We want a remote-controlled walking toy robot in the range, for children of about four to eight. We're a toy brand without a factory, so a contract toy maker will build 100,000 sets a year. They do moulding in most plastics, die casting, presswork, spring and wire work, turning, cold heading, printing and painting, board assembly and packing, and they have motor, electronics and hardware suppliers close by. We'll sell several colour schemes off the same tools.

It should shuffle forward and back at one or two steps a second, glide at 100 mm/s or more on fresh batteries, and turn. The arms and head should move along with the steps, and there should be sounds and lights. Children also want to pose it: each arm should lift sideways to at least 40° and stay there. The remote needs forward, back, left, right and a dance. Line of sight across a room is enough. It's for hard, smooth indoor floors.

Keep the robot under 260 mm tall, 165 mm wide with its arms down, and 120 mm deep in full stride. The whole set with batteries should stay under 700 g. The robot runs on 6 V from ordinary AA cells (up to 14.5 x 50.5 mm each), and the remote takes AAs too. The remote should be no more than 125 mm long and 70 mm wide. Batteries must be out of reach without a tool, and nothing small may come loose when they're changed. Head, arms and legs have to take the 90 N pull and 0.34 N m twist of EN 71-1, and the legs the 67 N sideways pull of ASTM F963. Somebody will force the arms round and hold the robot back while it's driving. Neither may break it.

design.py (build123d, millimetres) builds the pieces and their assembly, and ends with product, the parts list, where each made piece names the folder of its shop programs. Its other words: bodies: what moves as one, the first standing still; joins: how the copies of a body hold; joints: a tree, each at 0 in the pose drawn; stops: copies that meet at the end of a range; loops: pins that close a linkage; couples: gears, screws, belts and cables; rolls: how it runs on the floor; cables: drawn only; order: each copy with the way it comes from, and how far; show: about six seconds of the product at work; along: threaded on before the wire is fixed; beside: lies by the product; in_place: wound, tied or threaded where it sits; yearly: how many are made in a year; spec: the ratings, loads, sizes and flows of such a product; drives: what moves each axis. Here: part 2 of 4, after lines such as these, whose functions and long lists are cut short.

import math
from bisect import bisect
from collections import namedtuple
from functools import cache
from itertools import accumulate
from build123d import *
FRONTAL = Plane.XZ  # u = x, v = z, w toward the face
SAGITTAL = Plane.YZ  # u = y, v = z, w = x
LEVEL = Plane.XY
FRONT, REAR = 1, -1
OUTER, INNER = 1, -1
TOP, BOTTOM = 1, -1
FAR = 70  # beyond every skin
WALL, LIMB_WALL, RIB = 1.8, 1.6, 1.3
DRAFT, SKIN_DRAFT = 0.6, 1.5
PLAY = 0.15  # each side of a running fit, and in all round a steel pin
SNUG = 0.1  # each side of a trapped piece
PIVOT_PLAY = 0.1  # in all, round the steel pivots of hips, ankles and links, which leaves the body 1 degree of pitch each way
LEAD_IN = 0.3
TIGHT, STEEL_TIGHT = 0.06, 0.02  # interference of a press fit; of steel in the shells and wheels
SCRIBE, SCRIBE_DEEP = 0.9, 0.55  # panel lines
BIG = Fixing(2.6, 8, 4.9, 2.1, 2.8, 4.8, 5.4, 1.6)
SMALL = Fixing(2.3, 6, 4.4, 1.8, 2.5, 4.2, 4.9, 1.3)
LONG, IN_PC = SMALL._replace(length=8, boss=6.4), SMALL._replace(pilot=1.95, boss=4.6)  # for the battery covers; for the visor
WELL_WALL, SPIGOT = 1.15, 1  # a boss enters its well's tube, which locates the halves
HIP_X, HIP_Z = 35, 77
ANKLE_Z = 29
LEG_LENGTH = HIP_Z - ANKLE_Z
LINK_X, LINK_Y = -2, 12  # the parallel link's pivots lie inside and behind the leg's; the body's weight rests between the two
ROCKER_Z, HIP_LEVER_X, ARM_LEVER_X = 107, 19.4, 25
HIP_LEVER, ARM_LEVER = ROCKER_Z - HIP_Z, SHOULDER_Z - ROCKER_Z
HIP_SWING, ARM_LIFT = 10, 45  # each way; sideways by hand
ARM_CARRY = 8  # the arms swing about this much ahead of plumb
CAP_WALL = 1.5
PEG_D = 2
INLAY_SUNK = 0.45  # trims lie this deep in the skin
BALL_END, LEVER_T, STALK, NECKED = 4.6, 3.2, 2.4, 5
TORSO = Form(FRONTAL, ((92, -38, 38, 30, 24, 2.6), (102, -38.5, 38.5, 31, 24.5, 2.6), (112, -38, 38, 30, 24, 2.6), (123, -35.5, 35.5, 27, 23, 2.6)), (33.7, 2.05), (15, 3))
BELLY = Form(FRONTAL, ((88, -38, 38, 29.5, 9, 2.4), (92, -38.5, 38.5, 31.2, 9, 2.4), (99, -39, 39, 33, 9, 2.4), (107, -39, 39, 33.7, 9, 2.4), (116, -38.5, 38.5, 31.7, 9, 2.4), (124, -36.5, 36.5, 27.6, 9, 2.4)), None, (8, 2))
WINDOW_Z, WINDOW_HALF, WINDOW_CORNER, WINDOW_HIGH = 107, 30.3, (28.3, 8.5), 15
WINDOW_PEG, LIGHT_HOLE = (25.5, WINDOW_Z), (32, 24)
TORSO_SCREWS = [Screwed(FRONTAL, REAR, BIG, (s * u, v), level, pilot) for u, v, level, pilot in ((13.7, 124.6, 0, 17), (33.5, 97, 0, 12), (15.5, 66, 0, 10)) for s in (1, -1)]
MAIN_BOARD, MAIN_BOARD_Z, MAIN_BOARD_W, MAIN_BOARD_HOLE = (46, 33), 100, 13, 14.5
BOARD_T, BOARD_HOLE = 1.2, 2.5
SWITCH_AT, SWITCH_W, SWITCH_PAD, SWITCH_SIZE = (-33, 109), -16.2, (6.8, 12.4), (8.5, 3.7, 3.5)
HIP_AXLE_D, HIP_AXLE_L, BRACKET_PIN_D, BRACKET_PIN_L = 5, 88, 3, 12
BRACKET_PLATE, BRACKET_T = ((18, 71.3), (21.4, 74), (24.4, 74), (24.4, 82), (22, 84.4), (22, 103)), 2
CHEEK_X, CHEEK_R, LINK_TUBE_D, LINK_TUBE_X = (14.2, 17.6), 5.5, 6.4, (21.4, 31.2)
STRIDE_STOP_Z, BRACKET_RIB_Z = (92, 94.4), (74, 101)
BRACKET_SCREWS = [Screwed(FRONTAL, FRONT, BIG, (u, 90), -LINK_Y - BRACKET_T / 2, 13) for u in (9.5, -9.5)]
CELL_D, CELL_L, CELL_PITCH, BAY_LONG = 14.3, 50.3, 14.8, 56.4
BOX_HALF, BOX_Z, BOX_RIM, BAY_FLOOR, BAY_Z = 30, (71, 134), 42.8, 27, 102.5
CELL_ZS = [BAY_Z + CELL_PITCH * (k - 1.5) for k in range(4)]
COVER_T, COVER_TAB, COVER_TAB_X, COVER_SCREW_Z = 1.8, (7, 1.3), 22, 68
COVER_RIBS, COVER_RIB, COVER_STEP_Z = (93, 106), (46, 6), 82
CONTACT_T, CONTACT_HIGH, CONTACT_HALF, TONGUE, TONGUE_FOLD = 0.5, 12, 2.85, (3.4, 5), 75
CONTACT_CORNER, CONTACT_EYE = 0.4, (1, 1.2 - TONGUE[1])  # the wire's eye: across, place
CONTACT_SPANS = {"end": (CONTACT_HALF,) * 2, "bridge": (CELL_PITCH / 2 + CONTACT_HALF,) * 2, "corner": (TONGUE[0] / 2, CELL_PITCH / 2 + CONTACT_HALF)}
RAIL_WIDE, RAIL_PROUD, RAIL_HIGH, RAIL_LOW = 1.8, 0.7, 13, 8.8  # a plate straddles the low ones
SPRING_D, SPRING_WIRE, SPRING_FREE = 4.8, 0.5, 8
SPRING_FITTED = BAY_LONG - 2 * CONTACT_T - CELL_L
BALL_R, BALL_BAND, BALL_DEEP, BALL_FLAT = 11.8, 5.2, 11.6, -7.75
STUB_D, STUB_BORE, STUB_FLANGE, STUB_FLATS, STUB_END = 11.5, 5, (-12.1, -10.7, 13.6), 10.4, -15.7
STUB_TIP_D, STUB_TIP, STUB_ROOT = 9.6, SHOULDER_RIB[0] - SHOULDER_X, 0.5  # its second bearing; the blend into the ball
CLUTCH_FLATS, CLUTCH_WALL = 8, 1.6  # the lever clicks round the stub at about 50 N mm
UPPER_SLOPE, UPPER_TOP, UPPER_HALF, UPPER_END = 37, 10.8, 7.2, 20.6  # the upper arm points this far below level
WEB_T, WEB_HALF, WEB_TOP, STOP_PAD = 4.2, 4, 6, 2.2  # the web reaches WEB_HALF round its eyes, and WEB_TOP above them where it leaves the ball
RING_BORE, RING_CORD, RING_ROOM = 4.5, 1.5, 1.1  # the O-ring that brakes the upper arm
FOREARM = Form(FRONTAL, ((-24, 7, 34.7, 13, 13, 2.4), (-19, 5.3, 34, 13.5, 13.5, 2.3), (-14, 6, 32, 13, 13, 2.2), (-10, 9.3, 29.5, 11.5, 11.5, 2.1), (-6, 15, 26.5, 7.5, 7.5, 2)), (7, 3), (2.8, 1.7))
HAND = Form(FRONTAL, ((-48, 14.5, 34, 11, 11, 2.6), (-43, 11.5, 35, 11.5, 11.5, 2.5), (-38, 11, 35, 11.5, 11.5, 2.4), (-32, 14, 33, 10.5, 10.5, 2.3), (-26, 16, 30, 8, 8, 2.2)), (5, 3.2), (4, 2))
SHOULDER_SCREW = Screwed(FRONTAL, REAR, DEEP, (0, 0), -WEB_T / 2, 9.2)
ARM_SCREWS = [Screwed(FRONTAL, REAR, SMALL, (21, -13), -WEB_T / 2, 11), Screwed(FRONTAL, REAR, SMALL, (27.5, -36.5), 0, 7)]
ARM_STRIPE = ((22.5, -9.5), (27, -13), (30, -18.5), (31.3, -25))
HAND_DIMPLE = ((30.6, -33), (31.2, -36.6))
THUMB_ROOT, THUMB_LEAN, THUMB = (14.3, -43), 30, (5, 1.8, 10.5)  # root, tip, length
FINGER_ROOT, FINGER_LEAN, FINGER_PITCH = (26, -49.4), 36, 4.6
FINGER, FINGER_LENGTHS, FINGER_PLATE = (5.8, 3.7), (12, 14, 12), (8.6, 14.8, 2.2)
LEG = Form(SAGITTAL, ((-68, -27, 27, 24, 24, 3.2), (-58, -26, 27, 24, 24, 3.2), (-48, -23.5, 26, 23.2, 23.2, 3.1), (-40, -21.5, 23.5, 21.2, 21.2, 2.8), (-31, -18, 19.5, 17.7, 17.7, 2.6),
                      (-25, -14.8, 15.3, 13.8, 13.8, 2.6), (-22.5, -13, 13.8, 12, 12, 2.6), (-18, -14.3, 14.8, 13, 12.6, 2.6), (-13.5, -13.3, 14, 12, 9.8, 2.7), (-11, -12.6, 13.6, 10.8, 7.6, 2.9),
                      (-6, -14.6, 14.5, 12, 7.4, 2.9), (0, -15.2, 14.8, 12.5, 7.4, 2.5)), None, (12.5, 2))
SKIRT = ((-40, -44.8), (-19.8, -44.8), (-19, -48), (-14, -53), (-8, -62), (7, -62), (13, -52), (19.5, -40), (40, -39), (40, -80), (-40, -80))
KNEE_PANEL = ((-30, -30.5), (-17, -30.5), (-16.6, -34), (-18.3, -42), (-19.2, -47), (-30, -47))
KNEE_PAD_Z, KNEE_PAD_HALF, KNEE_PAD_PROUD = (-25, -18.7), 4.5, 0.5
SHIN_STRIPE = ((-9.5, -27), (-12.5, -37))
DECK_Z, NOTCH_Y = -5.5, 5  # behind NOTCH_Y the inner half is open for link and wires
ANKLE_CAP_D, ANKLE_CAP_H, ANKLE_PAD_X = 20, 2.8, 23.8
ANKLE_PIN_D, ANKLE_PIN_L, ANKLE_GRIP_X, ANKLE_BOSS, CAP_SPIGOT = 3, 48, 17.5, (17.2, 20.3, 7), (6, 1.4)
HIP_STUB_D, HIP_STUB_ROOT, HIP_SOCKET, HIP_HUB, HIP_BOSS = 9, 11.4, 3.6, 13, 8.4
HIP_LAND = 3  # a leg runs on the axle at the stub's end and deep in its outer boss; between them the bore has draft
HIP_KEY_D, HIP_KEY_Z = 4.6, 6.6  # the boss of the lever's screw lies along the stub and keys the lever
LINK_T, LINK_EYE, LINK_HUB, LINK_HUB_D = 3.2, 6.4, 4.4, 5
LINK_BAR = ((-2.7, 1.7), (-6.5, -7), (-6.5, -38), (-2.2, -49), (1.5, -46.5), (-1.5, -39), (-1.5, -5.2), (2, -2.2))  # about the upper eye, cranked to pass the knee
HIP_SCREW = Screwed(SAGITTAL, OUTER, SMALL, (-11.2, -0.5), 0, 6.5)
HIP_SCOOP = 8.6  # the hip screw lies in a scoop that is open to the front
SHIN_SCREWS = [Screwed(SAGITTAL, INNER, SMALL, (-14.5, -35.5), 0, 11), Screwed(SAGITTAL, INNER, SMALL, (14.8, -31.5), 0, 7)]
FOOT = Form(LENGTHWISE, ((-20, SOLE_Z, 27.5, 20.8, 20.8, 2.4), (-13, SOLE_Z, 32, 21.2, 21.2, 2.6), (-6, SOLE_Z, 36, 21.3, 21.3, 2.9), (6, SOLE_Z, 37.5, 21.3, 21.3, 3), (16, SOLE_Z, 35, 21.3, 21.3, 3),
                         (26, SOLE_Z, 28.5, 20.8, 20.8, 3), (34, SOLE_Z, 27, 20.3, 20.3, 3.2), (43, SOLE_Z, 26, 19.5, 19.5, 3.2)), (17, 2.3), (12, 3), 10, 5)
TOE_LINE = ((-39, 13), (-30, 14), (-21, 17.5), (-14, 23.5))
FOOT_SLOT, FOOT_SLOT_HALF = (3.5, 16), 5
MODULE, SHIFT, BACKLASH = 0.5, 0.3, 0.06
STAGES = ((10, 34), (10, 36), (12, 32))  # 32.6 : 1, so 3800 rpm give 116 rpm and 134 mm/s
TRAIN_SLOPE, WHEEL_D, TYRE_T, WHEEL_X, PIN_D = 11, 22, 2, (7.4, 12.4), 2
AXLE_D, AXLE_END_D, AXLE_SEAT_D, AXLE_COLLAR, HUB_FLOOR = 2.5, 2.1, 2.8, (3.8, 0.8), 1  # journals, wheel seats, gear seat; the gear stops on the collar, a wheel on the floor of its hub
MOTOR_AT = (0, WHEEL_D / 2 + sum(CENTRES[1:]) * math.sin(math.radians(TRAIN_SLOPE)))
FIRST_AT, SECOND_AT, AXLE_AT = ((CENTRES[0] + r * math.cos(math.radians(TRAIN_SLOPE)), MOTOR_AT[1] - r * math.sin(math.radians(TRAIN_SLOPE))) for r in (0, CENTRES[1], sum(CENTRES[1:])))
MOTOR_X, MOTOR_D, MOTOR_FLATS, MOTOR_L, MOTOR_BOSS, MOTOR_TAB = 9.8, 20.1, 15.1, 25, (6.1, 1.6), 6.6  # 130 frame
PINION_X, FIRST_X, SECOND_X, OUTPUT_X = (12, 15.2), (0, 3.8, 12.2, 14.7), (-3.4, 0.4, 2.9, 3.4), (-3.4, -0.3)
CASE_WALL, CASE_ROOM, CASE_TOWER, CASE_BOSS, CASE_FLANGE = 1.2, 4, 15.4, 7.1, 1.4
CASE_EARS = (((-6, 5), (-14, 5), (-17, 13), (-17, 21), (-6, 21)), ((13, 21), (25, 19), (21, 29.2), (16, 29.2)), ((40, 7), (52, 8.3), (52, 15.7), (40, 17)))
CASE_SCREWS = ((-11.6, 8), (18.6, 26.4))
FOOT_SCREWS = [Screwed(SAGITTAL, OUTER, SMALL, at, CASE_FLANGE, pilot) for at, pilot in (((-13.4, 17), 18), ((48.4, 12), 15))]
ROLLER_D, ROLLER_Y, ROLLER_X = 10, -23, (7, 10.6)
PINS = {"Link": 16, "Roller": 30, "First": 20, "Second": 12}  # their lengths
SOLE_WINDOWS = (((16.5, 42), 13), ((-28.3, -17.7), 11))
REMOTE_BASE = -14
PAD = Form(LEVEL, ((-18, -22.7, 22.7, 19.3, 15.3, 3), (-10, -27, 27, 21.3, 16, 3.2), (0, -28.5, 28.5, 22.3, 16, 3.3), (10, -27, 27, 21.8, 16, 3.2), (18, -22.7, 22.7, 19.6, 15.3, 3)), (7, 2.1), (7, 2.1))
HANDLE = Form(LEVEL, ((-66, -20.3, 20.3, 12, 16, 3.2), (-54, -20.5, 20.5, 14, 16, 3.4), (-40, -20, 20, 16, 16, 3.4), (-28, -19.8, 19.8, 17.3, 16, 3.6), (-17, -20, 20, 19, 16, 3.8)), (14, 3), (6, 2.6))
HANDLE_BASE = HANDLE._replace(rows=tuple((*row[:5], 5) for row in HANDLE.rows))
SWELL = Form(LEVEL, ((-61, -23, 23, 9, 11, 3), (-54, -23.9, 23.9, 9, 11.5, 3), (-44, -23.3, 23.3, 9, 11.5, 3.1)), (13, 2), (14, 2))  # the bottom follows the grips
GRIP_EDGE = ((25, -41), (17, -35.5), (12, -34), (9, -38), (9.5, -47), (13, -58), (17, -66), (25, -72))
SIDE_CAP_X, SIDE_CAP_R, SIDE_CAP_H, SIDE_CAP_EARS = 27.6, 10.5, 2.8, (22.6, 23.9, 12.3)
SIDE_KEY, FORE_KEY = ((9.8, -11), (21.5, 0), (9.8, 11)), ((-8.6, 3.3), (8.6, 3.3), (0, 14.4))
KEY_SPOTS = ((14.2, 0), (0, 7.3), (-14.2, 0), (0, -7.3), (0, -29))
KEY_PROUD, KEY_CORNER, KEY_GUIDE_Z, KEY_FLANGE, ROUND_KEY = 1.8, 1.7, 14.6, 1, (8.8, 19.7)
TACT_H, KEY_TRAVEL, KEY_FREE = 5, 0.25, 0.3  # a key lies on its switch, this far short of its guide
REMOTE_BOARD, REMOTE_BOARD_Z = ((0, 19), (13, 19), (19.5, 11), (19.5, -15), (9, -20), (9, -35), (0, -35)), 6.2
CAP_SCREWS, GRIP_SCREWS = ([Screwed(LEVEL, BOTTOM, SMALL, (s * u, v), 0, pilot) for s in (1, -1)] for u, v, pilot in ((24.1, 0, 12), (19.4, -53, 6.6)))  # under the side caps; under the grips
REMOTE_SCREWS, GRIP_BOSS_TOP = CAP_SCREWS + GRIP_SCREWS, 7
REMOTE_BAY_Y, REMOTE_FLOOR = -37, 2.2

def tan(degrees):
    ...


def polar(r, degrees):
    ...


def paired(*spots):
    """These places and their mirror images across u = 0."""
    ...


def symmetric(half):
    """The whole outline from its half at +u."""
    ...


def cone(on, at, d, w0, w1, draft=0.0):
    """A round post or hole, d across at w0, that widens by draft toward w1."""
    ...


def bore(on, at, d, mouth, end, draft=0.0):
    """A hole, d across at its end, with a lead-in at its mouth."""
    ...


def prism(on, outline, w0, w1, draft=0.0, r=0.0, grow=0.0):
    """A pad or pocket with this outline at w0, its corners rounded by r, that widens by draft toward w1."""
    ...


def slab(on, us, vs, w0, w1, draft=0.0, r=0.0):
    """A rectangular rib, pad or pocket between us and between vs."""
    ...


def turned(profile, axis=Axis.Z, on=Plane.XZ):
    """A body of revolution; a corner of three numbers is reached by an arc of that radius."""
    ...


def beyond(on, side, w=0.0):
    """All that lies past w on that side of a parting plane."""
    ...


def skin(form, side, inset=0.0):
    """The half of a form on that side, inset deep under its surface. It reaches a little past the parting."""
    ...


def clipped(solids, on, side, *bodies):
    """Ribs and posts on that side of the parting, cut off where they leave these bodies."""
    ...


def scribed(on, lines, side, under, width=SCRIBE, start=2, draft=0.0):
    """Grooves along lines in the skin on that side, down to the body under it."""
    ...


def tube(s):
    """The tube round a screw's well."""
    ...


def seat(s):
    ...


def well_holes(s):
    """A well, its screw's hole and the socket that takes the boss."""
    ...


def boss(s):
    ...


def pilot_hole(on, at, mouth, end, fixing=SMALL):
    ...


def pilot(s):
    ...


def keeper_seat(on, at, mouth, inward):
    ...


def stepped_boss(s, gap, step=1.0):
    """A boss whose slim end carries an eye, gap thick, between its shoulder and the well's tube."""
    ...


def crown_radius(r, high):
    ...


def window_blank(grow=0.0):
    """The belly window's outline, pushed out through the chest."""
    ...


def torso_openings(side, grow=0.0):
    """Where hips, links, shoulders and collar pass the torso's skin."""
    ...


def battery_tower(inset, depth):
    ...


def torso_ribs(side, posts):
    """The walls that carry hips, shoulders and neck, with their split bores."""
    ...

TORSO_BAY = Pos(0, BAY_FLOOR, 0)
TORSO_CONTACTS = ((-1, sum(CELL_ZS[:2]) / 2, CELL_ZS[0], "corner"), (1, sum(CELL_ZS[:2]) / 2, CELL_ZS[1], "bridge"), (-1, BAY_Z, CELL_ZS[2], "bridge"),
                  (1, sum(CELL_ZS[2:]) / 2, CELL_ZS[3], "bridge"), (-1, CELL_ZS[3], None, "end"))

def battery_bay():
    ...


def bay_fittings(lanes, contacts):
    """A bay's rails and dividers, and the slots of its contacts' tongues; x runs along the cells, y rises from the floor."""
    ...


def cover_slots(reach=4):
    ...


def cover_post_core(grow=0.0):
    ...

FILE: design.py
def switch_pocket(grow=0.0):
    u, v = SWITCH_AT
    long, wide = (size / 2 + SNUG + grow for size in SWITCH_SIZE[:2])
    return slab(FRONTAL, (u - wide, u + wide), (v - long, v + long), SWITCH_W - grow, -1, DRAFT)


def make_torso_rear():
    (u, v), (pad_wide, pad_long) = SWITCH_AT, SWITCH_PAD
    lug_half = COVER_TAB[0] / 2 + PLAY + RIB
    ribs, slots = bay_fittings(CELL_ZS, TORSO_CONTACTS)
    bracket_ribs = [slab(FRONTAL, (s.at[0] - RIB / 2, s.at[0] + RIB / 2), BRACKET_RIB_Z, s.level, -BAY_FLOOR, DRAFT) for s in BRACKET_SCREWS]
    with BuildPart() as back:
        add(skin(TORSO, REAR))
        add(battery_tower(0, BOX_RIM))
        add(cone(FRONTAL, (0, COVER_SCREW_Z), LONG.boss, -BOX_RIM, -5, DRAFT))  # post of the cover's screw
        add([skin(TORSO, REAR, WALL), battery_tower(LIMB_WALL, BAY_FLOOR - LIMB_WALL)], mode=Mode.SUBTRACT)
        add(beyond(FRONTAL, REAR), mode=Mode.INTERSECT)
        add(slab(FRONTAL, (u - pad_wide / 2, u + pad_wide / 2 + 0.6), (v - pad_long / 2, v + pad_long / 2), SWITCH_W - RIB, -8.5, DRAFT, r=1))
        add(torso_ribs(REAR, [*map(tube, TORSO_SCREWS), *map(boss, BRACKET_SCREWS), *bracket_ribs]))
        add([slab(FRONTAL, (s * COVER_TAB_X - lug_half, s * COVER_TAB_X + lug_half), (BOX_Z[1] - 1.6, BOX_Z[1] - 0.1), -BOX_RIM - COVER_T, 1 - BOX_RIM) for s in (1, -1)])  # bridges over the cover's tabs
        add(battery_bay(), mode=Mode.SUBTRACT)
        add([TORSO_BAY * rib for rib in ribs])
        add([TORSO_BAY * slot for slot in slots], mode=Mode.SUBTRACT)
        add([*cover_slots(), cover_post_core(), pilot_hole(FRONTAL, (0, COVER_SCREW_Z), -BOX_RIM, -30), keeper_seat(FRONTAL, (0, COVER_SCREW_Z), -BOX_RIM, 1)], mode=Mode.SUBTRACT)
        add([switch_pocket(), slab(FRONTAL, (u - 1.25, u + 1.25), (v - 2.5, v + 2.5), -10, -25)], mode=Mode.SUBTRACT)
        add(torso_openings(REAR), mode=Mode.SUBTRACT)
        add([*(hole for s in TORSO_SCREWS for hole in well_holes(s)), *map(pilot, BRACKET_SCREWS)], mode=Mode.SUBTRACT)
    return back.part


def make_belly_window():
    with BuildPart() as window:
        add(skin(BELLY, FRONT) & window_blank())
        add(skin(TORSO, FRONT, INLAY_SUNK), mode=Mode.SUBTRACT)
        add(skin(BELLY, FRONT, WALL) & slab(FRONTAL, (-22, 22), (WINDOW_Z - 9.5, WINDOW_Z + 9.5), FAR, 12, 1, r=8), mode=Mode.SUBTRACT)  # cored to an even wall
        add([cone(FRONTAL, at, PEG_D, 22, FAR) & skin(TORSO, FRONT, -0.2) for at in paired(WINDOW_PEG)])
    return window.part


def make_battery_cover():
    """About the rim of the battery box, z outward."""
    half, top = BOX_HALF - 0.2, BOX_Z[1] - 0.2
    wide, thick = COVER_TAB
    with BuildPart() as cover:
        add(slab(LEVEL, (-half, half), (BOX_Z[0] + 0.2, top), 0, COVER_T, r=2.8))
        fillet(cover.faces().sort_by(Axis.Z)[-1].edges(), 1)
        add(prism(LEVEL, symmetric([(22, COVER_STEP_Z), (27.5, COVER_STEP_Z + 6), (27.5, 120), (9, 120), (5, 118)]), COVER_T, COVER_T + 0.7, -30, r=1.5))
        with BuildSketch(Plane.XY.offset(COVER_T + 0.7)):
            with Locations(*((0, z) for z in COVER_RIBS)):
                SlotOverall(*COVER_RIB)
        extrude(amount=1.1, taper=40)
        with BuildSketch(Plane.XY.offset(COVER_T)):
            with Locations(*paired((19, 126.3))):
                RectangleRounded(17, 9, 3)
            for s in (1, -1):
                with Locations((s * 5.3, 125.5)):
                    SlotOverall(11, 3.4, rotation=s * 58)
        extrude(amount=1.3, taper=40)
        add(slab(LEVEL, (-3.8, 3.8), (COVER_SCREW_Z - 3.8, COVER_SCREW_Z + 8), 0, SMALL.floor, r=3.5))
        add([slab(LEVEL, (s * COVER_TAB_X - wide / 2 - 1.7, s * COVER_TAB_X + wide / 2 + 1.7), (BOX_Z[1] - 1.8, top + 1), -1, 5) for s in (1, -1)], mode=Mode.SUBTRACT)
        add([slab(LEVEL, (s * COVER_TAB_X - wide / 2, s * COVER_TAB_X + wide / 2), (top - 4.5, top + 0.4), 0, -thick) for s in (1, -1)])
        add([slab(LEVEL, (s * 12 - 0.6, s * 12 + 0.6), (CELL_ZS[0] - 3, CELL_ZS[3] + 3), 0, -1.2) for s in (1, -1)])  # hold the cells down
        add(cone(LEVEL, (0, COVER_SCREW_Z), SMALL.clear, -1, 5), mode=Mode.SUBTRACT)
    return cover.part


def contact_outline(kind):
    """A flat contact stands on y = 0 with its tongue through the bay's floor. A leg beside the tongue hangs from a bar over the low rail."""
    def edge(span):
        half, leg, bar = TONGUE[0] / 2, span - 2 * CONTACT_HALF, RAIL_LOW + 2 * PLAY
        foot = [(half, bar), (leg, bar), (leg, 0), (span, 0)] if leg > half else [(half, 0), (span, 0)] if span > half else []
        return [(half - 0.5, -TONGUE[1]), (half, 1 - TONGUE[1]), *foot, (span, CONTACT_HIGH)]

    left, right = CONTACT_SPANS[kind]
    return [*edge(right), *((-u, v) for u, v in reversed(edge(left)))]


def contact_blank(kind):
    with BuildPart() as plate:
        add(prism(LEVEL, contact_outline(kind), 0, CONTACT_T, r=CONTACT_CORNER))
        with Locations((0, CONTACT_EYE[1])):
            Hole(CONTACT_EYE[0] / 2)
    return plate.part


FOLD_AXIS, FOLD_RUN = Axis((0, -LIMB_WALL, 2 * CONTACT_T), (-1, 0, 0)), math.radians(TONGUE_FOLD) * 1.5 * CONTACT_T
FOLDED = Pos(FOLD_AXIS.position) * Rot(-TONGUE_FOLD, 0, 0) * Pos(-FOLD_AXIS.position) * Pos(0, FOLD_RUN, 0)  # carries the flat tongue to its place


def contact(kind):
    """Its tongue is folded over behind the floor once it is in."""
    blank = contact_blank(kind)
    with BuildPart() as plate:
        add(blank & beyond(FRONTAL, REAR, LIMB_WALL))
        revolve(plate.faces().sort_by(Axis.Y)[0], FOLD_AXIS, TONGUE_FOLD)
        add(FOLDED * (blank & beyond(FRONTAL, FRONT, LIMB_WALL + FOLD_RUN)))
    return plate.part


def make_end_contact():
    return contact("end")


def make_corner_contact():
    return contact("corner")


def make_bridge_contact():
    return contact("bridge")


def make_contact_spring():
    with BuildPart() as spring:
        with BuildSketch():
            Circle(SPRING_D / 2)
            Circle(SPRING_D / 2 - SPRING_WIRE, mode=Mode.SUBTRACT)
        extrude(amount=SPRING_FITTED)
    return spring.part


# ---------------------------------------------------------------- arms
UPPER_FRAME = Rot(0, UPPER_SLOPE, 0)  # x runs down the upper arm


def ball_body(side, inset):
    """Half a shoulder ball: a band with a domed cap, flat toward the torso."""
    r, band, deep = BALL_R - inset, BALL_BAND - inset / 3, BALL_DEEP - inset
    cap = r - 0.8
    profile = [(0, -inset), (r, -inset), (r - 0.15, band), (cap, band + 0.3), (0, deep, -crown_radius(cap, deep - band - 0.3))]
    body = Rot(90 * side, 0, 0) * Rot(0, 0, 180) * turned(profile)
    return body.cut(slab(FRONTAL, (-30, BALL_FLAT + inset), (-20, 20), -side * inset, side * 20, 1))


def shoulder_slot(side, grow=0.0):
    """The slot in the ball's seam; its ends stop the upper arm's web."""
    low, high = (-UPPER_SLOPE, -WEB_HALF - 0.02 - grow), (ARM_LIFT - UPPER_SLOPE, WEB_TOP + 0.02 + grow)
    ends = [Vector(*polar(r, a)) + Vector(*polar(reach, a + 90)) for r, (a, reach) in ((6, low), (16, low), (16, high), (6, high))]
    return prism(FRONTAL, [(p.X, p.Y) for p in ends], -side, side * (WEB_T / 2 + PLAY + grow))


def stub_bore(grow=0.0):
    return cone(SAGITTAL, (0, 0), STUB_BORE + 2 * grow, STUB_TIP - 1, BALL_FLAT + 1)


def shoulder_half(side):
    inner, outer, flange = STUB_FLANGE
    with BuildPart() as half:
        add(ball_body(side, 0))
        add([cone(SAGITTAL, (0, 0), STUB_D, outer, BALL_FLAT + 1), cone(SAGITTAL, (0, 0), STUB_D, BALL_FLAT - STUB_ROOT, BALL_FLAT + 0.5, 45), cone(SAGITTAL, (0, 0), STUB_TIP_D, STUB_TIP, STUB_END + 1)])
        add([cone(SAGITTAL, (0, 0), flange, inner, outer - LEAD_IN), cone(SAGITTAL, (0, 0), flange, outer - LEAD_IN, outer, -45)])
        with BuildSketch(SAGITTAL.offset(STUB_END)):
            RegularPolygon((STUB_FLATS + TIGHT) / 2, CLUTCH_FLATS, major_radius=False)
        extrude(amount=inner - STUB_END)
        add([ball_body(side, LIMB_WALL), stub_bore()], mode=Mode.SUBTRACT)
        add(beyond(FRONTAL, side), mode=Mode.INTERSECT)
        posts = stepped_boss(SHOULDER_SCREW, WEB_T + RING_ROOM, RING_CORD - 0.2) if side == FRONT else [tube(SHOULDER_SCREW)]
        root = slab(FRONTAL, (BALL_FLAT + 1, -WEB_HALF - 0.8), (-BALL_R, BALL_R), 0, side * 15, DRAFT)  # backs the stub
        ribs = [slab(FRONTAL, (BALL_FLAT + 1, 0), (v - RIB / 2, v + RIB / 2), side * (WEB_T / 2 + RING_ROOM + 0.3), side * 15, DRAFT) for v in (-2.2, 2.2)]
        pad = UPPER_FRAME * slab(FRONTAL, (7, BALL_R), (-WEB_HALF - STOP_PAD, -WEB_HALF), 0, side * 15, DRAFT)  # backs the slot's lower end
        add(clipped([*posts, root, *ribs, pad], FRONTAL, side, ball_body(side, LIMB_WALL / 2)))
        add(shoulder_slot(side), mode=Mode.SUBTRACT)
        add(pilot(SHOULDER_SCREW) if side == FRONT else well_holes(SHOULDER_SCREW), mode=Mode.SUBTRACT)
    return half.part


def arch(inset, start, end, top=UPPER_TOP):
    """The upper arm's section, open below, along x."""
    with BuildPart() as body:
        with BuildSketch(SAGITTAL.offset(start)):
            with Locations((0, -WEB_HALF - 1)):
                Ellipse(UPPER_HALF - inset + 1, top + WEB_HALF + 1 - inset)
            with Locations((0, -WEB_HALF + min(inset, 0))):
                Rectangle(30, 30, align=(Align.CENTER, Align.MIN), mode=Mode.INTERSECT)
        extrude(amount=end - start)
    return body.part


def upper_arm_eyes():
    """The places of the shoulder's and the forearm's boss on the web."""
    x, z = ARM_SCREWS[0].at
    c, s = polar(1, UPPER_SLOPE)
    return (0, 0), (x * c - z * s, x * s + z * c)


def web_wedge():
    """The web thickens toward the hood."""
    foot = WEB_T / 2 - (WEB_HALF + WEB_TOP) * tan(DRAFT)
    return slab(LEVEL, (-10, 40), (-foot, foot), -WEB_HALF, 15, DRAFT)


def make_upper_arm():
    shoulder, elbow = upper_arm_eyes()
    end, top = elbow[0] + WEB_HALF, elbow[1] + WEB_HALF
    clear = BALL_R + 0.3
    ball_room = [cone(FRONTAL, (0, 0), 2 * clear, 0, side * 10, 1) for side in (FRONT, REAR)]
    web = [(-WEB_HALF, 2 - WEB_HALF), (2 - WEB_HALF, -WEB_HALF), (end, -WEB_HALF), (end, top - 2), (end - 2, top), (UPPER_END - 0.1, top), (UPPER_END - 0.1, UPPER_TOP - 0.8), (5, UPPER_TOP - 0.8), (5, WEB_TOP), (2, WEB_TOP), (2 - WEB_HALF, WEB_HALF), (-WEB_HALF, WEB_HALF - 2)]
    with BuildPart() as upper:
        add(arch(0, 4, UPPER_END + 1))
        add([arch(CAP_WALL, 0, 30), *ball_room, slab(FRONTAL, (0, clear + 0.2), (-10, 0), -10, 10)], mode=Mode.SUBTRACT)
        add(prism(LEVEL, [(0, -10), (UPPER_END - 0.3, -10), (UPPER_END - 0.1, 0), (UPPER_END - 0.3, 10), (0, 10)], -10, 15), mode=Mode.INTERSECT)
        add((prism(FRONTAL, web, -3, 3) & web_wedge()).cut(cone(FRONTAL, (0, 0), 2 * clear + 0.2, -4, 4) & beyond(LEVEL, TOP, WEB_TOP)))
        add([cone(FRONTAL, at, s.fixing.boss + 2 * SNUG, -5, 5) for at, s in ((shoulder, SHOULDER_SCREW), (elbow, ARM_SCREWS[0]))], mode=Mode.SUBTRACT)
    return upper.part


def arm_body(side, inset=0.0):
    return [skin(FOREARM, side, inset), skin(HAND, side, inset)]


def forearm_openings(grow=0.0):
    """Where the upper arm and the fingers pass the forearm's seam."""
    x, z = FINGER_ROOT
    reach = FINGER_PITCH + FINGER[1] / 2 + SNUG + grow
    return [UPPER_FRAME * arch(-SNUG - grow, 4, UPPER_END + SNUG + grow, UPPER_TOP + 1), *(slab(FRONTAL, (x - 7.7 - grow, x + 2.7 + grow), (z - 8, z + 0.5), 0, side * reach, -DRAFT) for side in (FRONT, REAR))]


def forearm_half(side):
    (x, z), (long, wide, thick) = FINGER_ROOT, FINGER_PLATE
    root, tip, length = THUMB
    with BuildPart() as half:
        add(arm_body(side))
        add(Pos(THUMB_ROOT[0], 0, THUMB_ROOT[1]) * Rot(0, 180 + THUMB_LEAN, 0) * Rot(0, 0, 90 * side) * turned([(0, 0), (root / 2, 0), (tip / 2, length - 0.7), (0, length, -crown_radius(tip / 2, 0.7))]))
        add(arm_body(side, LIMB_WALL), mode=Mode.SUBTRACT)
        add(beyond(FRONTAL, side), mode=Mode.INTERSECT)
        keeper = slab(FRONTAL, (x - 7, x + 7), (z - SNUG - RIB, z + thick + SNUG + RIB), 0, side * 15, DRAFT)  # round the fingers' plate
        posts = [*stepped_boss(ARM_SCREWS[0], WEB_T), boss(ARM_SCREWS[1])] if side == FRONT else map(tube, ARM_SCREWS)
        add(clipped([keeper, *posts], FRONTAL, side, *arm_body(side, LIMB_WALL / 2)))
        add(forearm_openings(), mode=Mode.SUBTRACT)
        add(slab(FRONTAL, (x - long / 2 - 1.2 - SNUG, x + long / 2 - 1.2 + thick * tan(FINGER_LEAN) + SNUG), (z - SNUG / 2, z + thick + SNUG / 2), side * (wide / 2 + SNUG), -side, DRAFT), mode=Mode.SUBTRACT)
        if side == FRONT:
            add([groove for line, form in ((ARM_STRIPE, FOREARM), (HAND_DIMPLE, HAND)) for groove in scribed(FRONTAL, [line], FRONT, skin(form, FRONT, SCRIBE_DEEP), 2)], mode=Mode.SUBTRACT)
        add(list(map(pilot, ARM_SCREWS)) if side == FRONT else [hole for s in ARM_SCREWS for hole in well_holes(s)], mode=Mode.SUBTRACT)
    return half.part


def make_fingers():
    """Three fingers along -z, on a plate that lies level once they lean inward."""
    long, wide, thick = FINGER_PLATE
    c, s = polar(1, FINGER_LEAN)
    a, b = -long / 2 - 1.2, long / 2 - 1.2
    with BuildPart() as fingers:
        add(prism(FRONTAL, [(a * c, a * s), (b * c, b * s), (b * c, b * s + thick / c), (a * c, a * s + thick / c)], -wide / 2, wide / 2))
        above = Rot(0, -FINGER_LEAN, 0) * beyond(LEVEL, TOP, thick / 2)
        for k, length in enumerate(FINGER_LENGTHS):
            for z, drift, size in ((3, -0.9, 1.02), (-length / 2, -0.7, 0.85), (1 - length, -1.3, 0.48), (-length, -1.4, 0.25)):
                with BuildSketch(Plane.XY.offset(z)):
                    with Locations((drift, (k - 1) * FINGER_PITCH)):
                        Ellipse(size * FINGER[0] / 2, size * FINGER[1] / 2)
            add(loft(ruled=True, mode=Mode.PRIVATE).cut(above))
    return fingers.part


def ball_lever(length, hub, root):
    """A flat lever in the y-z plane that ends in a ball, length along z from its axis; there its arm reaches root to each side."""
    way = math.copysign(1, length)
    with BuildPart() as lever:
        with Locations((0, 0, length)):
            Sphere(BALL_END / 2, rotation=(0, 90, 0))
        add(slab(SAGITTAL, (-20, 20), (-50, 50), -LEVER_T / 2, LEVER_T / 2), mode=Mode.INTERSECT)
        with BuildSketch(SAGITTAL):
            Circle(hub / 2)
            Polygon(*symmetric([(root, 0), (STALK / 2, length - NECKED * way), (STALK / 2, length - way)])[::int(way)], align=None)
        extrude(amount=LEVER_T / 2, both=True)
    return lever.part


def make_arm_lever():
    with BuildPart() as lever:
        add(ball_lever(-ARM_LEVER, STUB_FLATS + 2 * CLUTCH_WALL, STUB_FLATS / 3))
        with BuildSketch(SAGITTAL):
            RegularPolygon(STUB_FLATS / 2, CLUTCH_FLATS, major_radius=False, rotation=-ARM_CARRY)
            Rectangle(1, 10, align=(Align.CENTER, Align.MIN))  # the slit hub clicks round the octagon if the arm is forced
        extrude(amount=LEVER_T, both=True, mode=Mode.SUBTRACT)
    return lever.part


def make_left_shoulder_front():
    return shoulder_half(FRONT)


def make_left_shoulder_rear():
    return shoulder_half(REAR)


@cache
def make_left_forearm_front():
    return forearm_half(FRONT)


@cache
def make_left_forearm_rear():
    return forearm_half(REAR)


def mirrored(piece):
    with BuildPart() as twin:
        add(piece)
        mirror(about=Plane.YZ, mode=Mode.REPLACE)
    return twin.part


def make_right_shoulder_front():
    return mirrored(make_left_shoulder_front())


def make_right_shoulder_rear():
    return mirrored(make_left_shoulder_rear())


def make_right_forearm_front():
    return mirrored(make_left_forearm_front())


def make_right_forearm_rear():
    return mirrored(make_left_forearm_rear())


# ---------------------------------------------------------------- legs
ANKLE = (0, -LEG_LENGTH)
HIP_STUB_END = HIP_LEVER_X + LEVER_T / 2 - HIP_X
HIP_LEVER_ROOT = STALK / 2 + (HIP_LEVER - NECKED) * tan(HIP_SWING)  # at the end of a stride its edge lies flat on the bracket's stop
BRACKET_PIN_X = HIP_X - 0.2 - BRACKET_PIN_L


def leg_body(side, inset=0.0):
    """Half a leg with the flat pad of its ankle cap."""
    return [skin(LEG, side, inset), cone(SAGITTAL, ANKLE, ANKLE_CAP_D - 2 * inset, side * (ANKLE_PAD_X - inset), side * 12, 8)]


def skirt_cut(side, grow=0.0):
    return prism(SAGITTAL, SKIRT, -side, side * 27, -DRAFT, grow=grow - 0.15)


def deck(inset=0.0):
    """What the inner half gives up to the torso's corner."""
    return slab(SAGITTAL, (-30, 30), (DECK_Z - inset, 30), inset * 2 - LIMB_WALL, -20, 1)


def link_notch():
    """Link and motor wires are laid in from the seam, and leave the leg here."""
    return slab(SAGITTAL, (NOTCH_Y, 30), (DECK_Z - LIMB_WALL - 0.2, 30), 1, -20, DRAFT)


def leg_half(side, room, posts):
    mouth = ANKLE_BOSS[1] + 0.3
    with BuildPart() as half:
        add(leg_body(side))
        add(skin(LEG, side, -KNEE_PAD_PROUD) & slab(SAGITTAL, (-20, -8), KNEE_PAD_Z, -side * 0.2, side * KNEE_PAD_HALF, -5))
        add(room, mode=Mode.SUBTRACT)
        add(beyond(SAGITTAL, side), mode=Mode.INTERSECT)
        add(clipped(posts, SAGITTAL, side, skin(LEG, side, LIMB_WALL / 2)))
        add(prism(SAGITTAL, KNEE_PANEL, -side, side * FAR).cut(skin(LEG, side, INLAY_SUNK)), mode=Mode.SUBTRACT)
        add([skirt_cut(side), cone(SAGITTAL, ANKLE, ANKLE_CAP_D + 0.4, side * ANKLE_PAD_X, side * 30)], mode=Mode.SUBTRACT)
        add([cone(SAGITTAL, ANKLE, d, side * (ANKLE_PAD_X - 1), side * x) for d, x in ((ANKLE_BOSS[2], mouth), (CAP_SPIGOT[0], ANKLE_PAD_X + CAP_SPIGOT[1]))])
        add(bore(SAGITTAL, ANKLE, ANKLE_PIN_D + PIVOT_PLAY, side * mouth, side * (ANKLE_PIN_L / 2 + 0.3)), mode=Mode.SUBTRACT)  # blind, so that the cap's cement stays out
    return half.part


def hip_scoop(x0, wall=0.0):
    """The scoop from x0 outward, grown by wall."""
    (y, z), r = HIP_SCREW.at, HIP_SCOOP / 2 + wall
    with BuildPart() as scoop:
        with BuildSketch(SAGITTAL.offset(x0 + 15)):
            SlotCenterPoint((y - 5, z), (y, z), 2 * (r + 15 * tan(DRAFT)))
        extrude(amount=-15, taper=DRAFT)
    return scoop.part


@cache
def make_left_leg_outer():
    hub = [cone(SAGITTAL, (0, 0), HIP_BOSS, 0, FAR, DRAFT), slab(SAGITTAL, (-RIB / 2, RIB / 2), (-14, 14), 0.5, FAR, DRAFT), slab(SAGITTAL, (HIP_SCREW.at[0], 0), (-RIB / 2, RIB / 2), 0.5, FAR, DRAFT)]  # the axle's outer bearing
    with BuildPart() as outer:
        add(leg_half(OUTER, leg_body(OUTER, LIMB_WALL), [hip_scoop(HIP_SCREW.level, WELL_WALL), *map(boss, SHIN_SCREWS), *hub]))
        add(bore(SAGITTAL, (0, 0), HIP_AXLE_D + PIVOT_PLAY, 0, HIP_AXLE_L / 2 - HIP_X + 0.3, DRAFT), mode=Mode.SUBTRACT)
        add(scribed(SAGITTAL, [SHIN_STRIPE], OUTER, skin(LEG, OUTER, SCRIBE_DEEP), 2.2), mode=Mode.SUBTRACT)
        add([hip_scoop(seat(HIP_SCREW)), *well_holes(HIP_SCREW)[1:], *map(pilot, SHIN_SCREWS)], mode=Mode.SUBTRACT)
    return outer.part


def keyhole(grow, x0, x1):
    """The hip stub's section, grown at x0, which narrows toward x1."""
    with BuildPart() as body:
        with BuildSketch(SAGITTAL.offset(x0)):
            Circle(HIP_STUB_D / 2 + grow)
            SlotCenterPoint((0, HIP_KEY_Z / 2), (0, HIP_KEY_Z), HIP_KEY_D + 2 * grow)
        extrude(amount=x1 - x0, taper=DRAFT)
    return body.part


def hip_stub_core(grow=0.0):
    return cone(SAGITTAL, (0, 0), HIP_AXLE_D + PIVOT_PLAY + 2 * grow, HIP_STUB_END + HIP_LAND, 1, DRAFT)


@cache
def make_left_leg_inner():
    shell, pad = leg_body(INNER, LIMB_WALL)
    with BuildPart() as inner:
        add(leg_half(INNER, [shell.cut(deck(LIMB_WALL)), pad], list(map(tube, SHIN_SCREWS))))
        add([deck(), link_notch()], mode=Mode.SUBTRACT)
        add([cone(SAGITTAL, HIP_SCREW.at, SMALL.boss, -1, SPIGOT), cone(SAGITTAL, HIP_SCREW.at, 6, -7, -1, DRAFT)])
        add([keyhole(-HIP_STUB_END * tan(DRAFT), 0, HIP_STUB_END), cone(SAGITTAL, (0, 0), HIP_STUB_ROOT, 0, -LIMB_WALL), cone(SAGITTAL, (0, 0), HIP_STUB_ROOT, -LIMB_WALL, -4, -30)])
        add(slab(SAGITTAL, (-2, 2), (DECK_Z - 0.5, -HIP_STUB_D / 2 + 1), -6.4, -1, DRAFT))  # ties the stub to the deck
        add([bore(SAGITTAL, (0, 0), HIP_AXLE_D + PIVOT_PLAY, HIP_STUB_END, HIP_STUB_END + HIP_LAND), hip_stub_core(), pilot_hole(SAGITTAL, (0, HIP_KEY_Z), HIP_STUB_END, -LIMB_WALL), pilot(HIP_SCREW)], mode=Mode.SUBTRACT)
        add([hole for s in SHIN_SCREWS for hole in well_holes(s)], mode=Mode.SUBTRACT)
    return inner.part


def make_right_leg_outer():
    return mirrored(make_left_leg_outer())


def make_right_leg_inner():
    return mirrored(make_left_leg_inner())


def make_ankle_cap():
    """A trim on the leg's spigot."""
    r, recess, deep = ANKLE_CAP_D / 2, CAP_SPIGOT[0] / 2 + SNUG, CAP_SPIGOT[1] + SNUG
    with BuildPart() as cap:
        add(turned([(recess + LEAD_IN, 0), (r, 0), (r - 1.8, 1.9, -2.4), (0, ANKLE_CAP_H, -crown_radius(r - 1.8, ANKLE_CAP_H - 1.9)), (0, deep), (recess, deep), (recess, LEAD_IN)]))
    return cap.part


def make_ankle_pin():  # knurled in both halves of the foot
    return dowel(ANKLE_PIN_L, ANKLE_PIN_D, LEAD_IN)

def make_hip_axle():  # knurled in the cheek that it enters by
    return dowel(HIP_AXLE_L, HIP_AXLE_D, LEAD_IN)


def make_bracket_pin():  # knurled in the bracket
    return dowel(BRACKET_PIN_L, BRACKET_PIN_D, LEAD_IN)


def bracket_seats(s):
    """The tight seats of the hip axle and of a link's pin, on that side."""
    return [bore(SAGITTAL, (0, HIP_Z), HIP_AXLE_D - 2 * STEEL_TIGHT, s * (CHEEK_X[1] - LINK_Y * tan(DRAFT)), s * (CHEEK_X[0] - 0.5)),
            bore(SAGITTAL, (LINK_Y, HIP_Z), BRACKET_PIN_D - STEEL_TIGHT, s * LINK_TUBE_X[1], s * BRACKET_PIN_X)]


def make_hip_bracket():
    """In the torso's frame: a plate in the plane of the links' pins, with two cheeks for the axle, the stride's stops and the main board's posts."""
    board_spots, stop = paired((MAIN_BOARD_HOLE, MAIN_BOARD_Z)), polar(HIP_LEVER_ROOT, HIP_SWING)[0] + 0.02
    nose = Vector(0, HIP_Z) + Vector(*polar(CHEEK_R, 140)), Vector(0, HIP_Z - CHEEK_R)
    with BuildPart() as bracket:
        with BuildSketch(SAGITTAL):
            with BuildLine():
                ThreePointArc(nose[0], (-CHEEK_R, HIP_Z), nose[1])
                Polyline(nose[1], (LINK_Y, BRACKET_PLATE[0][1]), (LINK_Y, MAIN_BOARD_Z), nose[0])
            make_face()
        extrude(amount=CHEEK_X[1], both=True)
        add([slab(FRONTAL, (s * CHEEK_X[0], s * CHEEK_X[1]), (60, 110), -LINK_Y, CHEEK_R + 1, -DRAFT) for s in (1, -1)], mode=Mode.INTERSECT)
        add(prism(FRONTAL, symmetric(BRACKET_PLATE), -LINK_Y - BRACKET_T / 2, BRACKET_T / 2 - LINK_Y))
        add([cone(SAGITTAL, (LINK_Y, HIP_Z), LINK_TUBE_D, s * LINK_TUBE_X[0], s * LINK_TUBE_X[1]) for s in (1, -1)])
        add([slab(FRONTAL, (s * (CHEEK_X[1] - 1), s * (HIP_LEVER_X + LEVER_T / 2)), STRIDE_STOP_Z, -stop, -LINK_Y, DRAFT) for s in (1, -1)])
        add([cone(FRONTAL, at, IN_PC.boss, MAIN_BOARD_W, -LINK_Y, DRAFT) for at in board_spots])
        add([cone(FRONTAL, s.at, BIG.well + 2 * WELL_WALL, -LINK_Y, seat(s)) for s in BRACKET_SCREWS])
        add([*(pilot_hole(FRONTAL, at, MAIN_BOARD_W, 1) for at in board_spots), *(cone(FRONTAL, at, 2, -1, -LINK_Y - BRACKET_T, DRAFT) for at in board_spots)], mode=Mode.SUBTRACT)  # cored from behind
        add([*(hole for s in BRACKET_SCREWS for hole in well_holes(s)[1:]), *bracket_seats(1), *bracket_seats(-1)], mode=Mode.SUBTRACT)
    return bracket.part


def make_hip_lever():
    """Its socket takes the leg's stub, and lies inside the pelvis wall."""
    face = LEVER_T / 2
    with BuildPart() as lever:
        add(ball_lever(HIP_LEVER, HIP_HUB, HIP_LEVER_ROOT))
        add(keyhole(LIMB_WALL + SNUG, face, face + HIP_SOCKET))
        add(keyhole(SNUG, face + HIP_SOCKET, face), mode=Mode.SUBTRACT)
        add(bore(SAGITTAL, (0, 0), HIP_AXLE_D + 2 * PLAY, -face, face + 1), mode=Mode.SUBTRACT)
        add([cone(SAGITTAL, (0, HIP_KEY_Z), SMALL.well, face - SMALL.floor, -LEVER_T), cone(SAGITTAL, (0, HIP_KEY_Z), SMALL.clear, -LEVER_T, LEVER_T)], mode=Mode.SUBTRACT)
    return lever.part


def make_link():
    """About its upper eye; the lower hub lies against one of the foot's bosses."""
    with BuildPart() as link:
        with BuildSketch(SAGITTAL) as bar:
            Polygon(*LINK_BAR, align=None)
            fillet([corner for corner in bar.vertices() if -40 < corner.Y < -5], 4)
            Circle(LINK_EYE / 2)
        extrude(amount=LINK_T / 2, both=True)
        add(cone(SAGITTAL, ANKLE, LINK_HUB_D, -LINK_HUB - LINK_X, LINK_HUB + LINK_X))
        add([cone(SAGITTAL, at, d + PIVOT_PLAY, -5, 5) for at, d in (((0, 0), BRACKET_PIN_D), (ANKLE, PIN_D))], mode=Mode.SUBTRACT)
    return link.part


# ---------------------------------------------------------------- feet and their drives
FOOT_PINS = ((LINK_Y, ANKLE_Z), (ROLLER_Y, ROLLER_D / 2))


def foot_body(side, inset=0.0):
    return skin(FOOT, -side, inset)


def foot_openings(side, grow=0.0):
    """The link's slot, and the windows of wheels and rollers in the sole."""
    spots = [(FOOT_SLOT, (32, 45), FOOT_SLOT_HALF), *((ys, (-2, 5.5), half) for ys, half in SOLE_WINDOWS)]
    return [slab(SAGITTAL, (ys[0] - grow, ys[1] + grow), zs, side * (half + grow), -side, DRAFT) for ys, zs, half in spots]


def ankle_lead_in(side, grow=0.0):
    """It leads the ankle pin from inside the foot into its tight seat."""
    return cone(SAGITTAL, (0, ANKLE_Z), ANKLE_PIN_D - STEEL_TIGHT + 2 * grow, side * ANKLE_GRIP_X, side * 7, 3)


def foot_half(side):
    inner, outer, d = ANKLE_BOSS
    with BuildPart() as half:
        add(foot_body(side).cut(foot_body(side, LIMB_WALL)))
        add(beyond(SAGITTAL, side), mode=Mode.INTERSECT)
        add(scribed(SAGITTAL, [TOE_LINE], side, foot_body(side, SCRIBE_DEEP), start=-1), mode=Mode.SUBTRACT)
        add(foot_openings(side), mode=Mode.SUBTRACT)
        posts = list(map(tube, FOOT_SCREWS)) if side == OUTER else [post for s in FOOT_SCREWS for post in stepped_boss(s, 2 * CASE_FLANGE)]
        pin_bosses = [cone(SAGITTAL, at, 4.2, side * x, side * FAR, DRAFT) for at, x in zip(FOOT_PINS, (LINK_HUB + 0.2, SOLE_WINDOWS[1][1] - 0.2))]
        add(clipped(posts + pin_bosses, SAGITTAL, side, foot_body(side, LIMB_WALL / 2)))
        add(cone(SAGITTAL, (0, ANKLE_Z), d, side * outer, side * 8, 1).cut(foot_body(side, LIMB_WALL / 2) & beyond(SAGITTAL, -side, side * inner)))
        add([cone(SAGITTAL, (0, ANKLE_Z), ANKLE_PIN_D - STEEL_TIGHT, side * (outer + 1), side * ANKLE_GRIP_X), ankle_lead_in(side)], mode=Mode.SUBTRACT)
        add([cone(SAGITTAL, at, PIN_D - STEEL_TIGHT if side == INNER else PIN_D + SNUG, 0, side * (PINS[pin] / 2 + 0.2)) for at, pin in zip(FOOT_PINS, PINS)], mode=Mode.SUBTRACT)
        add([hole for s in FOOT_SCREWS for hole in well_holes(s)] if side == OUTER else list(map(pilot, FOOT_SCREWS)), mode=Mode.SUBTRACT)
    return half.part


def make_foot_cover():
    return foot_half(OUTER)


def make_foot_shell():
    return foot_half(INNER)


def tip_radius(teeth, shift):
    return MODULE * (teeth / 2 + 1 + shift)


def teeth_of(teeth, shift, z0, z1, first=0.0):
    """A spur gear with 20 degree involute teeth; the first tooth points at that angle."""
    pitch = MODULE * teeth / 2
    base, tip, root = pitch * math.cos(math.radians(20)), tip_radius(teeth, shift), pitch + MODULE * (shift - 1.25)
    involute = lambda r: math.degrees(math.tan(a := math.acos(min(base / r, 1))) - a)
    half = lambda r: math.degrees((MODULE * (math.pi / 2 + 2 * shift * tan(20)) - BACKLASH / 2) / (2 * pitch)) + involute(pitch) - involute(r)
    radii = [root, (max(base, root) + tip) / 2, tip]
    with BuildPart() as gear:
        with BuildSketch(Plane.XY.offset(z0)):
            with BuildLine():
                for k in range(teeth):
                    at = first + 360 * k / teeth
                    ThreePointArc(*(polar(r, at - half(r)) for r in radii))
                    Line(polar(tip, at - half(tip)), polar(tip, at + half(tip)))
                    ThreePointArc(*(polar(r, at + half(r)) for r in radii[::-1]))
                    Line(polar(root, at + half(root)), polar(root, at + 360 / teeth - half(root)))
            make_face()
        extrude(amount=z1 - z0)
    return gear.part


def make_pinion():
    with BuildPart() as pinion:
        add(teeth_of(STAGES[0][0], SHIFT, *PINION_X))
        add(bore(LEVEL, (0, 0), PIN_D - TIGHT, PINION_X[0], PINION_X[1] + 1), mode=Mode.SUBTRACT)
    return pinion.part


def make_first_gear():
    with BuildPart() as gear:
        add(teeth_of(STAGES[1][0], SHIFT, *FIRST_X[:2], -TRAIN_SLOPE))
        add(cone(LEVEL, (0, 0), 2 * tip_radius(STAGES[1][0], SHIFT) + 0.1, *FIRST_X[1:3], DRAFT))
        add(teeth_of(STAGES[0][1], -SHIFT, *FIRST_X[2:4], 180 + 180 / STAGES[0][1]))
        Cylinder((PIN_D + PLAY) / 2, 40, mode=Mode.SUBTRACT)
    return gear.part


def make_second_gear():
    with BuildPart() as gear:
        add(teeth_of(STAGES[2][0], SHIFT, *SECOND_X[:2], -TRAIN_SLOPE))
        add(teeth_of(STAGES[1][1], -SHIFT, *SECOND_X[1:3], 180 - TRAIN_SLOPE + 180 / STAGES[1][1]))
        add(cone(LEVEL, (0, 0), 4.4, *SECOND_X[2:]))
        Cylinder((PIN_D + PLAY) / 2, 40, mode=Mode.SUBTRACT)
    return gear.part


def make_output_gear():
    with BuildPart() as gear:
        add(teeth_of(STAGES[2][1], -SHIFT, *OUTPUT_X, 180 - TRAIN_SLOPE + 180 / STAGES[2][1]))
        add(bore(LEVEL, (0, 0), AXLE_SEAT_D - TIGHT, OUTPUT_X[0], OUTPUT_X[1] + 1), mode=Mode.SUBTRACT)
    return gear.part


def case_body(side, wall=0.0):
    """The room in half a gearbox, grown by wall."""
    def pocket(at, r, depth):
        return cone(SAGITTAL, at, 2 * (r + wall), side * (depth + wall), -side * (CASE_WALL - wall), DRAFT)

    can = MOTOR_X if side == OUTER else MOTOR_L - MOTOR_X + SNUG
    flat = (MOTOR_FLATS + SNUG) / 2 + wall
    gears = [tip_radius(teeth, -SHIFT) + 0.4 for _, teeth in STAGES]
    motor = pocket(MOTOR_AT, (MOTOR_D + SNUG) / 2, can) & slab(SAGITTAL, (-flat, flat), (-10, 40), side * (can + wall + 1), -side * 2, DRAFT)
    tower = [pocket(MOTOR_AT, 3.8, CASE_TOWER), pocket(FIRST_AT, gears[0], CASE_TOWER)] if side == OUTER else [pocket(FIRST_AT, gears[0], CASE_ROOM)]
    return [motor, *tower, pocket(SECOND_AT, gears[1], CASE_ROOM), pocket(AXLE_AT, gears[2], CASE_ROOM)]


def case_pin_holes(side):
    """The seats of the gear pins: tight in the inner half."""
    d = PIN_D + SNUG if side == OUTER else PIN_D - STEEL_TIGHT
    return [cone(SAGITTAL, FIRST_AT, d, -side, 17.1 if side == OUTER else -3), cone(SAGITTAL, SECOND_AT, d, 0, side * 6.05)]


def case_half(side):
    with BuildPart() as half:
        add(case_body(side, CASE_WALL))
        add([prism(SAGITTAL, ear, 0, side * CASE_FLANGE, r=1.5) for ear in CASE_EARS])
        if side == INNER:
            add([cone(SAGITTAL, at, SMALL.boss + 0.6, -CASE_ROOM - CASE_WALL, -1, DRAFT) for at in CASE_SCREWS])
        add(case_body(side), mode=Mode.SUBTRACT)
        add([cone(SAGITTAL, at, d, side * (SECOND_X[3] + 0.2), side * CASE_BOSS) for at, d in ((SECOND_AT, 5), (AXLE_AT, 6))])
        add(cone(SAGITTAL, FIRST_AT, 4.4, *((18.1, CASE_TOWER + 0.5) if side == OUTER else (FIRST_X[0] - 0.2, -CASE_ROOM - 0.5)), 1))
        if side == INNER:
            add(cone(SAGITTAL, AXLE_AT, 6.2, 0, OUTPUT_X[0] - AXLE_COLLAR[1] - 0.2), mode=Mode.SUBTRACT)  # the axle's collar runs here
        else:
            add(cone(SAGITTAL, FIRST_AT, 4.4, FIRST_X[3] + 0.2, CASE_TOWER + 0.5, 1))  # takes the first gear's thrust, and keeps its gate off the wall
        add([*case_pin_holes(side), cone(SAGITTAL, AXLE_AT, AXLE_D + PLAY, 0, side * 10)], mode=Mode.SUBTRACT)
        add([cone(SAGITTAL, at, SMALL.clear, -8, 8) if side == OUTER else pilot_hole(SAGITTAL, at, 0, -8) for at in CASE_SCREWS], mode=Mode.SUBTRACT)
        add([cone(SAGITTAL, s.at, SMALL.boss + 2 * SNUG, -3, 3) for s in FOOT_SCREWS], mode=Mode.SUBTRACT)
        with BuildSketch(SAGITTAL.offset(side * 12)):
            with Locations(MOTOR_AT):
                Circle(1.5 if side == OUTER else MOTOR_BOSS[0] / 2 + SNUG)
                if side == INNER:
                    Rectangle(3.2, 2 * MOTOR_TAB + 2)  # for the terminals
        extrude(amount=side * 10, mode=Mode.SUBTRACT)
    return half.part


def make_gearbox_lid():
    return case_half(OUTER)


def make_gearbox_case():
    return case_half(INNER)


def make_wheel():
    r, wide, hole = WHEEL_D / 2 - TYRE_T, WHEEL_X[1] - WHEEL_X[0], (AXLE_END_D - STEEL_TIGHT) / 2
    with BuildPart() as wheel:
        add(turned([(hole + LEAD_IN, 0), (r, 0), (r, wide - 0.4), (r - 0.4, wide), (r - 1.4, wide), (r - 1.5, 1.6), (2.9, 1.6), (2.8, wide), (0, wide), (0, wide - HUB_FLOOR), (hole, wide - HUB_FLOOR), (hole, LEAD_IN)]))
    return wheel.part


def make_tyre():
    with BuildPart() as tyre:
        with BuildSketch():
            Circle(WHEEL_D / 2)
            Circle(WHEEL_D / 2 - TYRE_T - 0.25, mode=Mode.SUBTRACT)  # stretched over the wheel
        extrude(amount=WHEEL_X[1] - WHEEL_X[0])
        fillet(tyre.edges().filter_by(GeomType.CIRCLE).sort_by(SortBy.RADIUS)[-2:], 0.6)
    return tyre.part


def axle_profile():
    """Each step is slimmer than the one before it, so that no knurl passes a bore but its own."""
    tip, end_r, step = WHEEL_X[1] - HUB_FLOOR, AXLE_END_D / 2, WHEEL_X[0]
    (collar, thick), (start, end) = AXLE_COLLAR, OUTPUT_X
    wheel_seat = [(AXLE_D / 2, step), (end_r, step + 0.2), (end_r, tip - LEAD_IN), (end_r - 0.2, tip), (0, tip)]
    middle = [(AXLE_D / 2, start - thick), (collar / 2, start - thick), (collar / 2, start), (AXLE_SEAT_D / 2, start), (AXLE_SEAT_D / 2, end), (AXLE_D / 2, end + LEAD_IN)]
    return [*((r, -z) for r, z in reversed(wheel_seat)), *middle, *wheel_seat]


def make_axle():  # knurled under the gear and the wheels
    with BuildPart() as axle:
        add(turned(axle_profile()))
    return axle.part


def make_roller():
    inner, outer = ROLLER_X
    hole = PIN_D / 2 + SNUG
    with BuildPart() as roller:
        add(turned([(hole, 0.1), (2.1, 0.1), (2.2, inner + 1.6), (ROLLER_D / 2 - 1.4, inner + 1.6), (ROLLER_D / 2 - 1.3, inner), (ROLLER_D / 2 - 0.4, inner), (ROLLER_D / 2, inner + 0.4),
                    (ROLLER_D / 2, outer - 0.4), (ROLLER_D / 2 - 0.4, outer), (hole, outer)]))
    return roller.part


# ---------------------------------------------------------------- remote
REMOTE_BAY = (-CELL_PITCH, CELL_PITCH), (REMOTE_BAY_Y - BAY_LONG / 2, REMOTE_BAY_Y + BAY_LONG / 2)
IN_REMOTE_BAY = Plane((0, REMOTE_BAY_Y, REMOTE_FLOOR), (0, 1, 0), (-1, 0, 0)).location
KEY_FOOT = REMOTE_BOARD_Z + BOARD_T + TACT_H


def remote_body(side, inset=0.0):
    """Half the remote: key pad and handle, flat underneath."""
    if side == TOP:
        return [skin(PAD, TOP, inset), skin(HANDLE, TOP, inset)]
    return [*(skin(form, BOTTOM, inset) & beyond(LEVEL, TOP, REMOTE_BASE + inset) for form in (PAD, HANDLE_BASE)), skin(SWELL, BOTTOM, inset)]


def remote_openings(side, grow=0.0):
    """The holes in the remote's seam: side caps and emitter. A screw's boss or tube stands in each cap."""
    caps = [cone(SAGITTAL, (0, 0), 2 * (SIDE_CAP_R + SNUG + grow), s * (SIDE_CAP_EARS[0] - 0.05 - grow), s * 40) for s in (1, -1)]
    return [*(cap.cut(boss(s) if side == TOP else tube(s)) for cap, s in zip(caps, CAP_SCREWS)), cone(FRONTAL, (0, 0), 5 + 2 * (SNUG + grow), -15, -35)]


def grip_boss(s, grow=0.0):
    """Where a screw's boss stands out of the handle, under a grip."""
    return cone(LEVEL, s.at, SMALL.boss + 0.3 + 2 * grow, -grow, GRIP_BOSS_TOP + grow, -DRAFT)


def cap_ribs(side):
    """They keep the ears of the side caps against the wall."""
    x, _, reach = SIDE_CAP_EARS
    return [slab(LEVEL, (s * (x - 0.25 - RIB), s * (x - 0.25)), (t * (reach - 2.5), t * 22), 0, side * 20, DRAFT) for s in (1, -1) for t in (1, -1)]


def grip_blank(grow=0.0):
    """The outline of the grip at +x, pushed up from under the seam."""
    line = Edge.make_spline([Vector(p) for p in GRIP_EDGE])
    with BuildPart() as blank:
        with BuildSketch(Plane.XY.offset(-2)):
            with BuildLine():
                edge = Spline(*(line @ (k / 24) + (line % (k / 24)).cross(Vector(0, 0, grow)) for k in range(25)))
                Polyline(edge @ 1, (30, GRIP_EDGE[-1][1]), (30, GRIP_EDGE[0][1]), edge @ 0)
            make_face()
        extrude(amount=30, dir=(0, 0, 1))
    return blank.part


def key_blank(outline, z0, z1, grow=0.0, taper=DRAFT):
    """A key's rounded triangle, grown or shrunk, which narrows upward."""
    with BuildPart() as blank:
        with BuildSketch(Plane.XY.offset(z0)) as sketch:
            Polygon(*outline, align=None)
            if grow < -1:
                offset(amount=grow, kind=Kind.INTERSECTION)
            fillet(sketch.vertices(), KEY_CORNER if grow >= -1 else 0.5)
            if grow > 0:
                offset(amount=grow)
        extrude(amount=z1 - z0, taper=taper)
    return blank.part


def key_holes(z0, grow, taper=DRAFT):
    arrows = [Rot(0, 0, turn) * key_blank(outline, z0, 25, grow, taper) for outline in (SIDE_KEY, FORE_KEY) for turn in (0, 180)]
    return [*arrows, cone(LEVEL, KEY_SPOTS[-1], ROUND_KEY[0] + 2 * grow, z0, 25, -taper)]
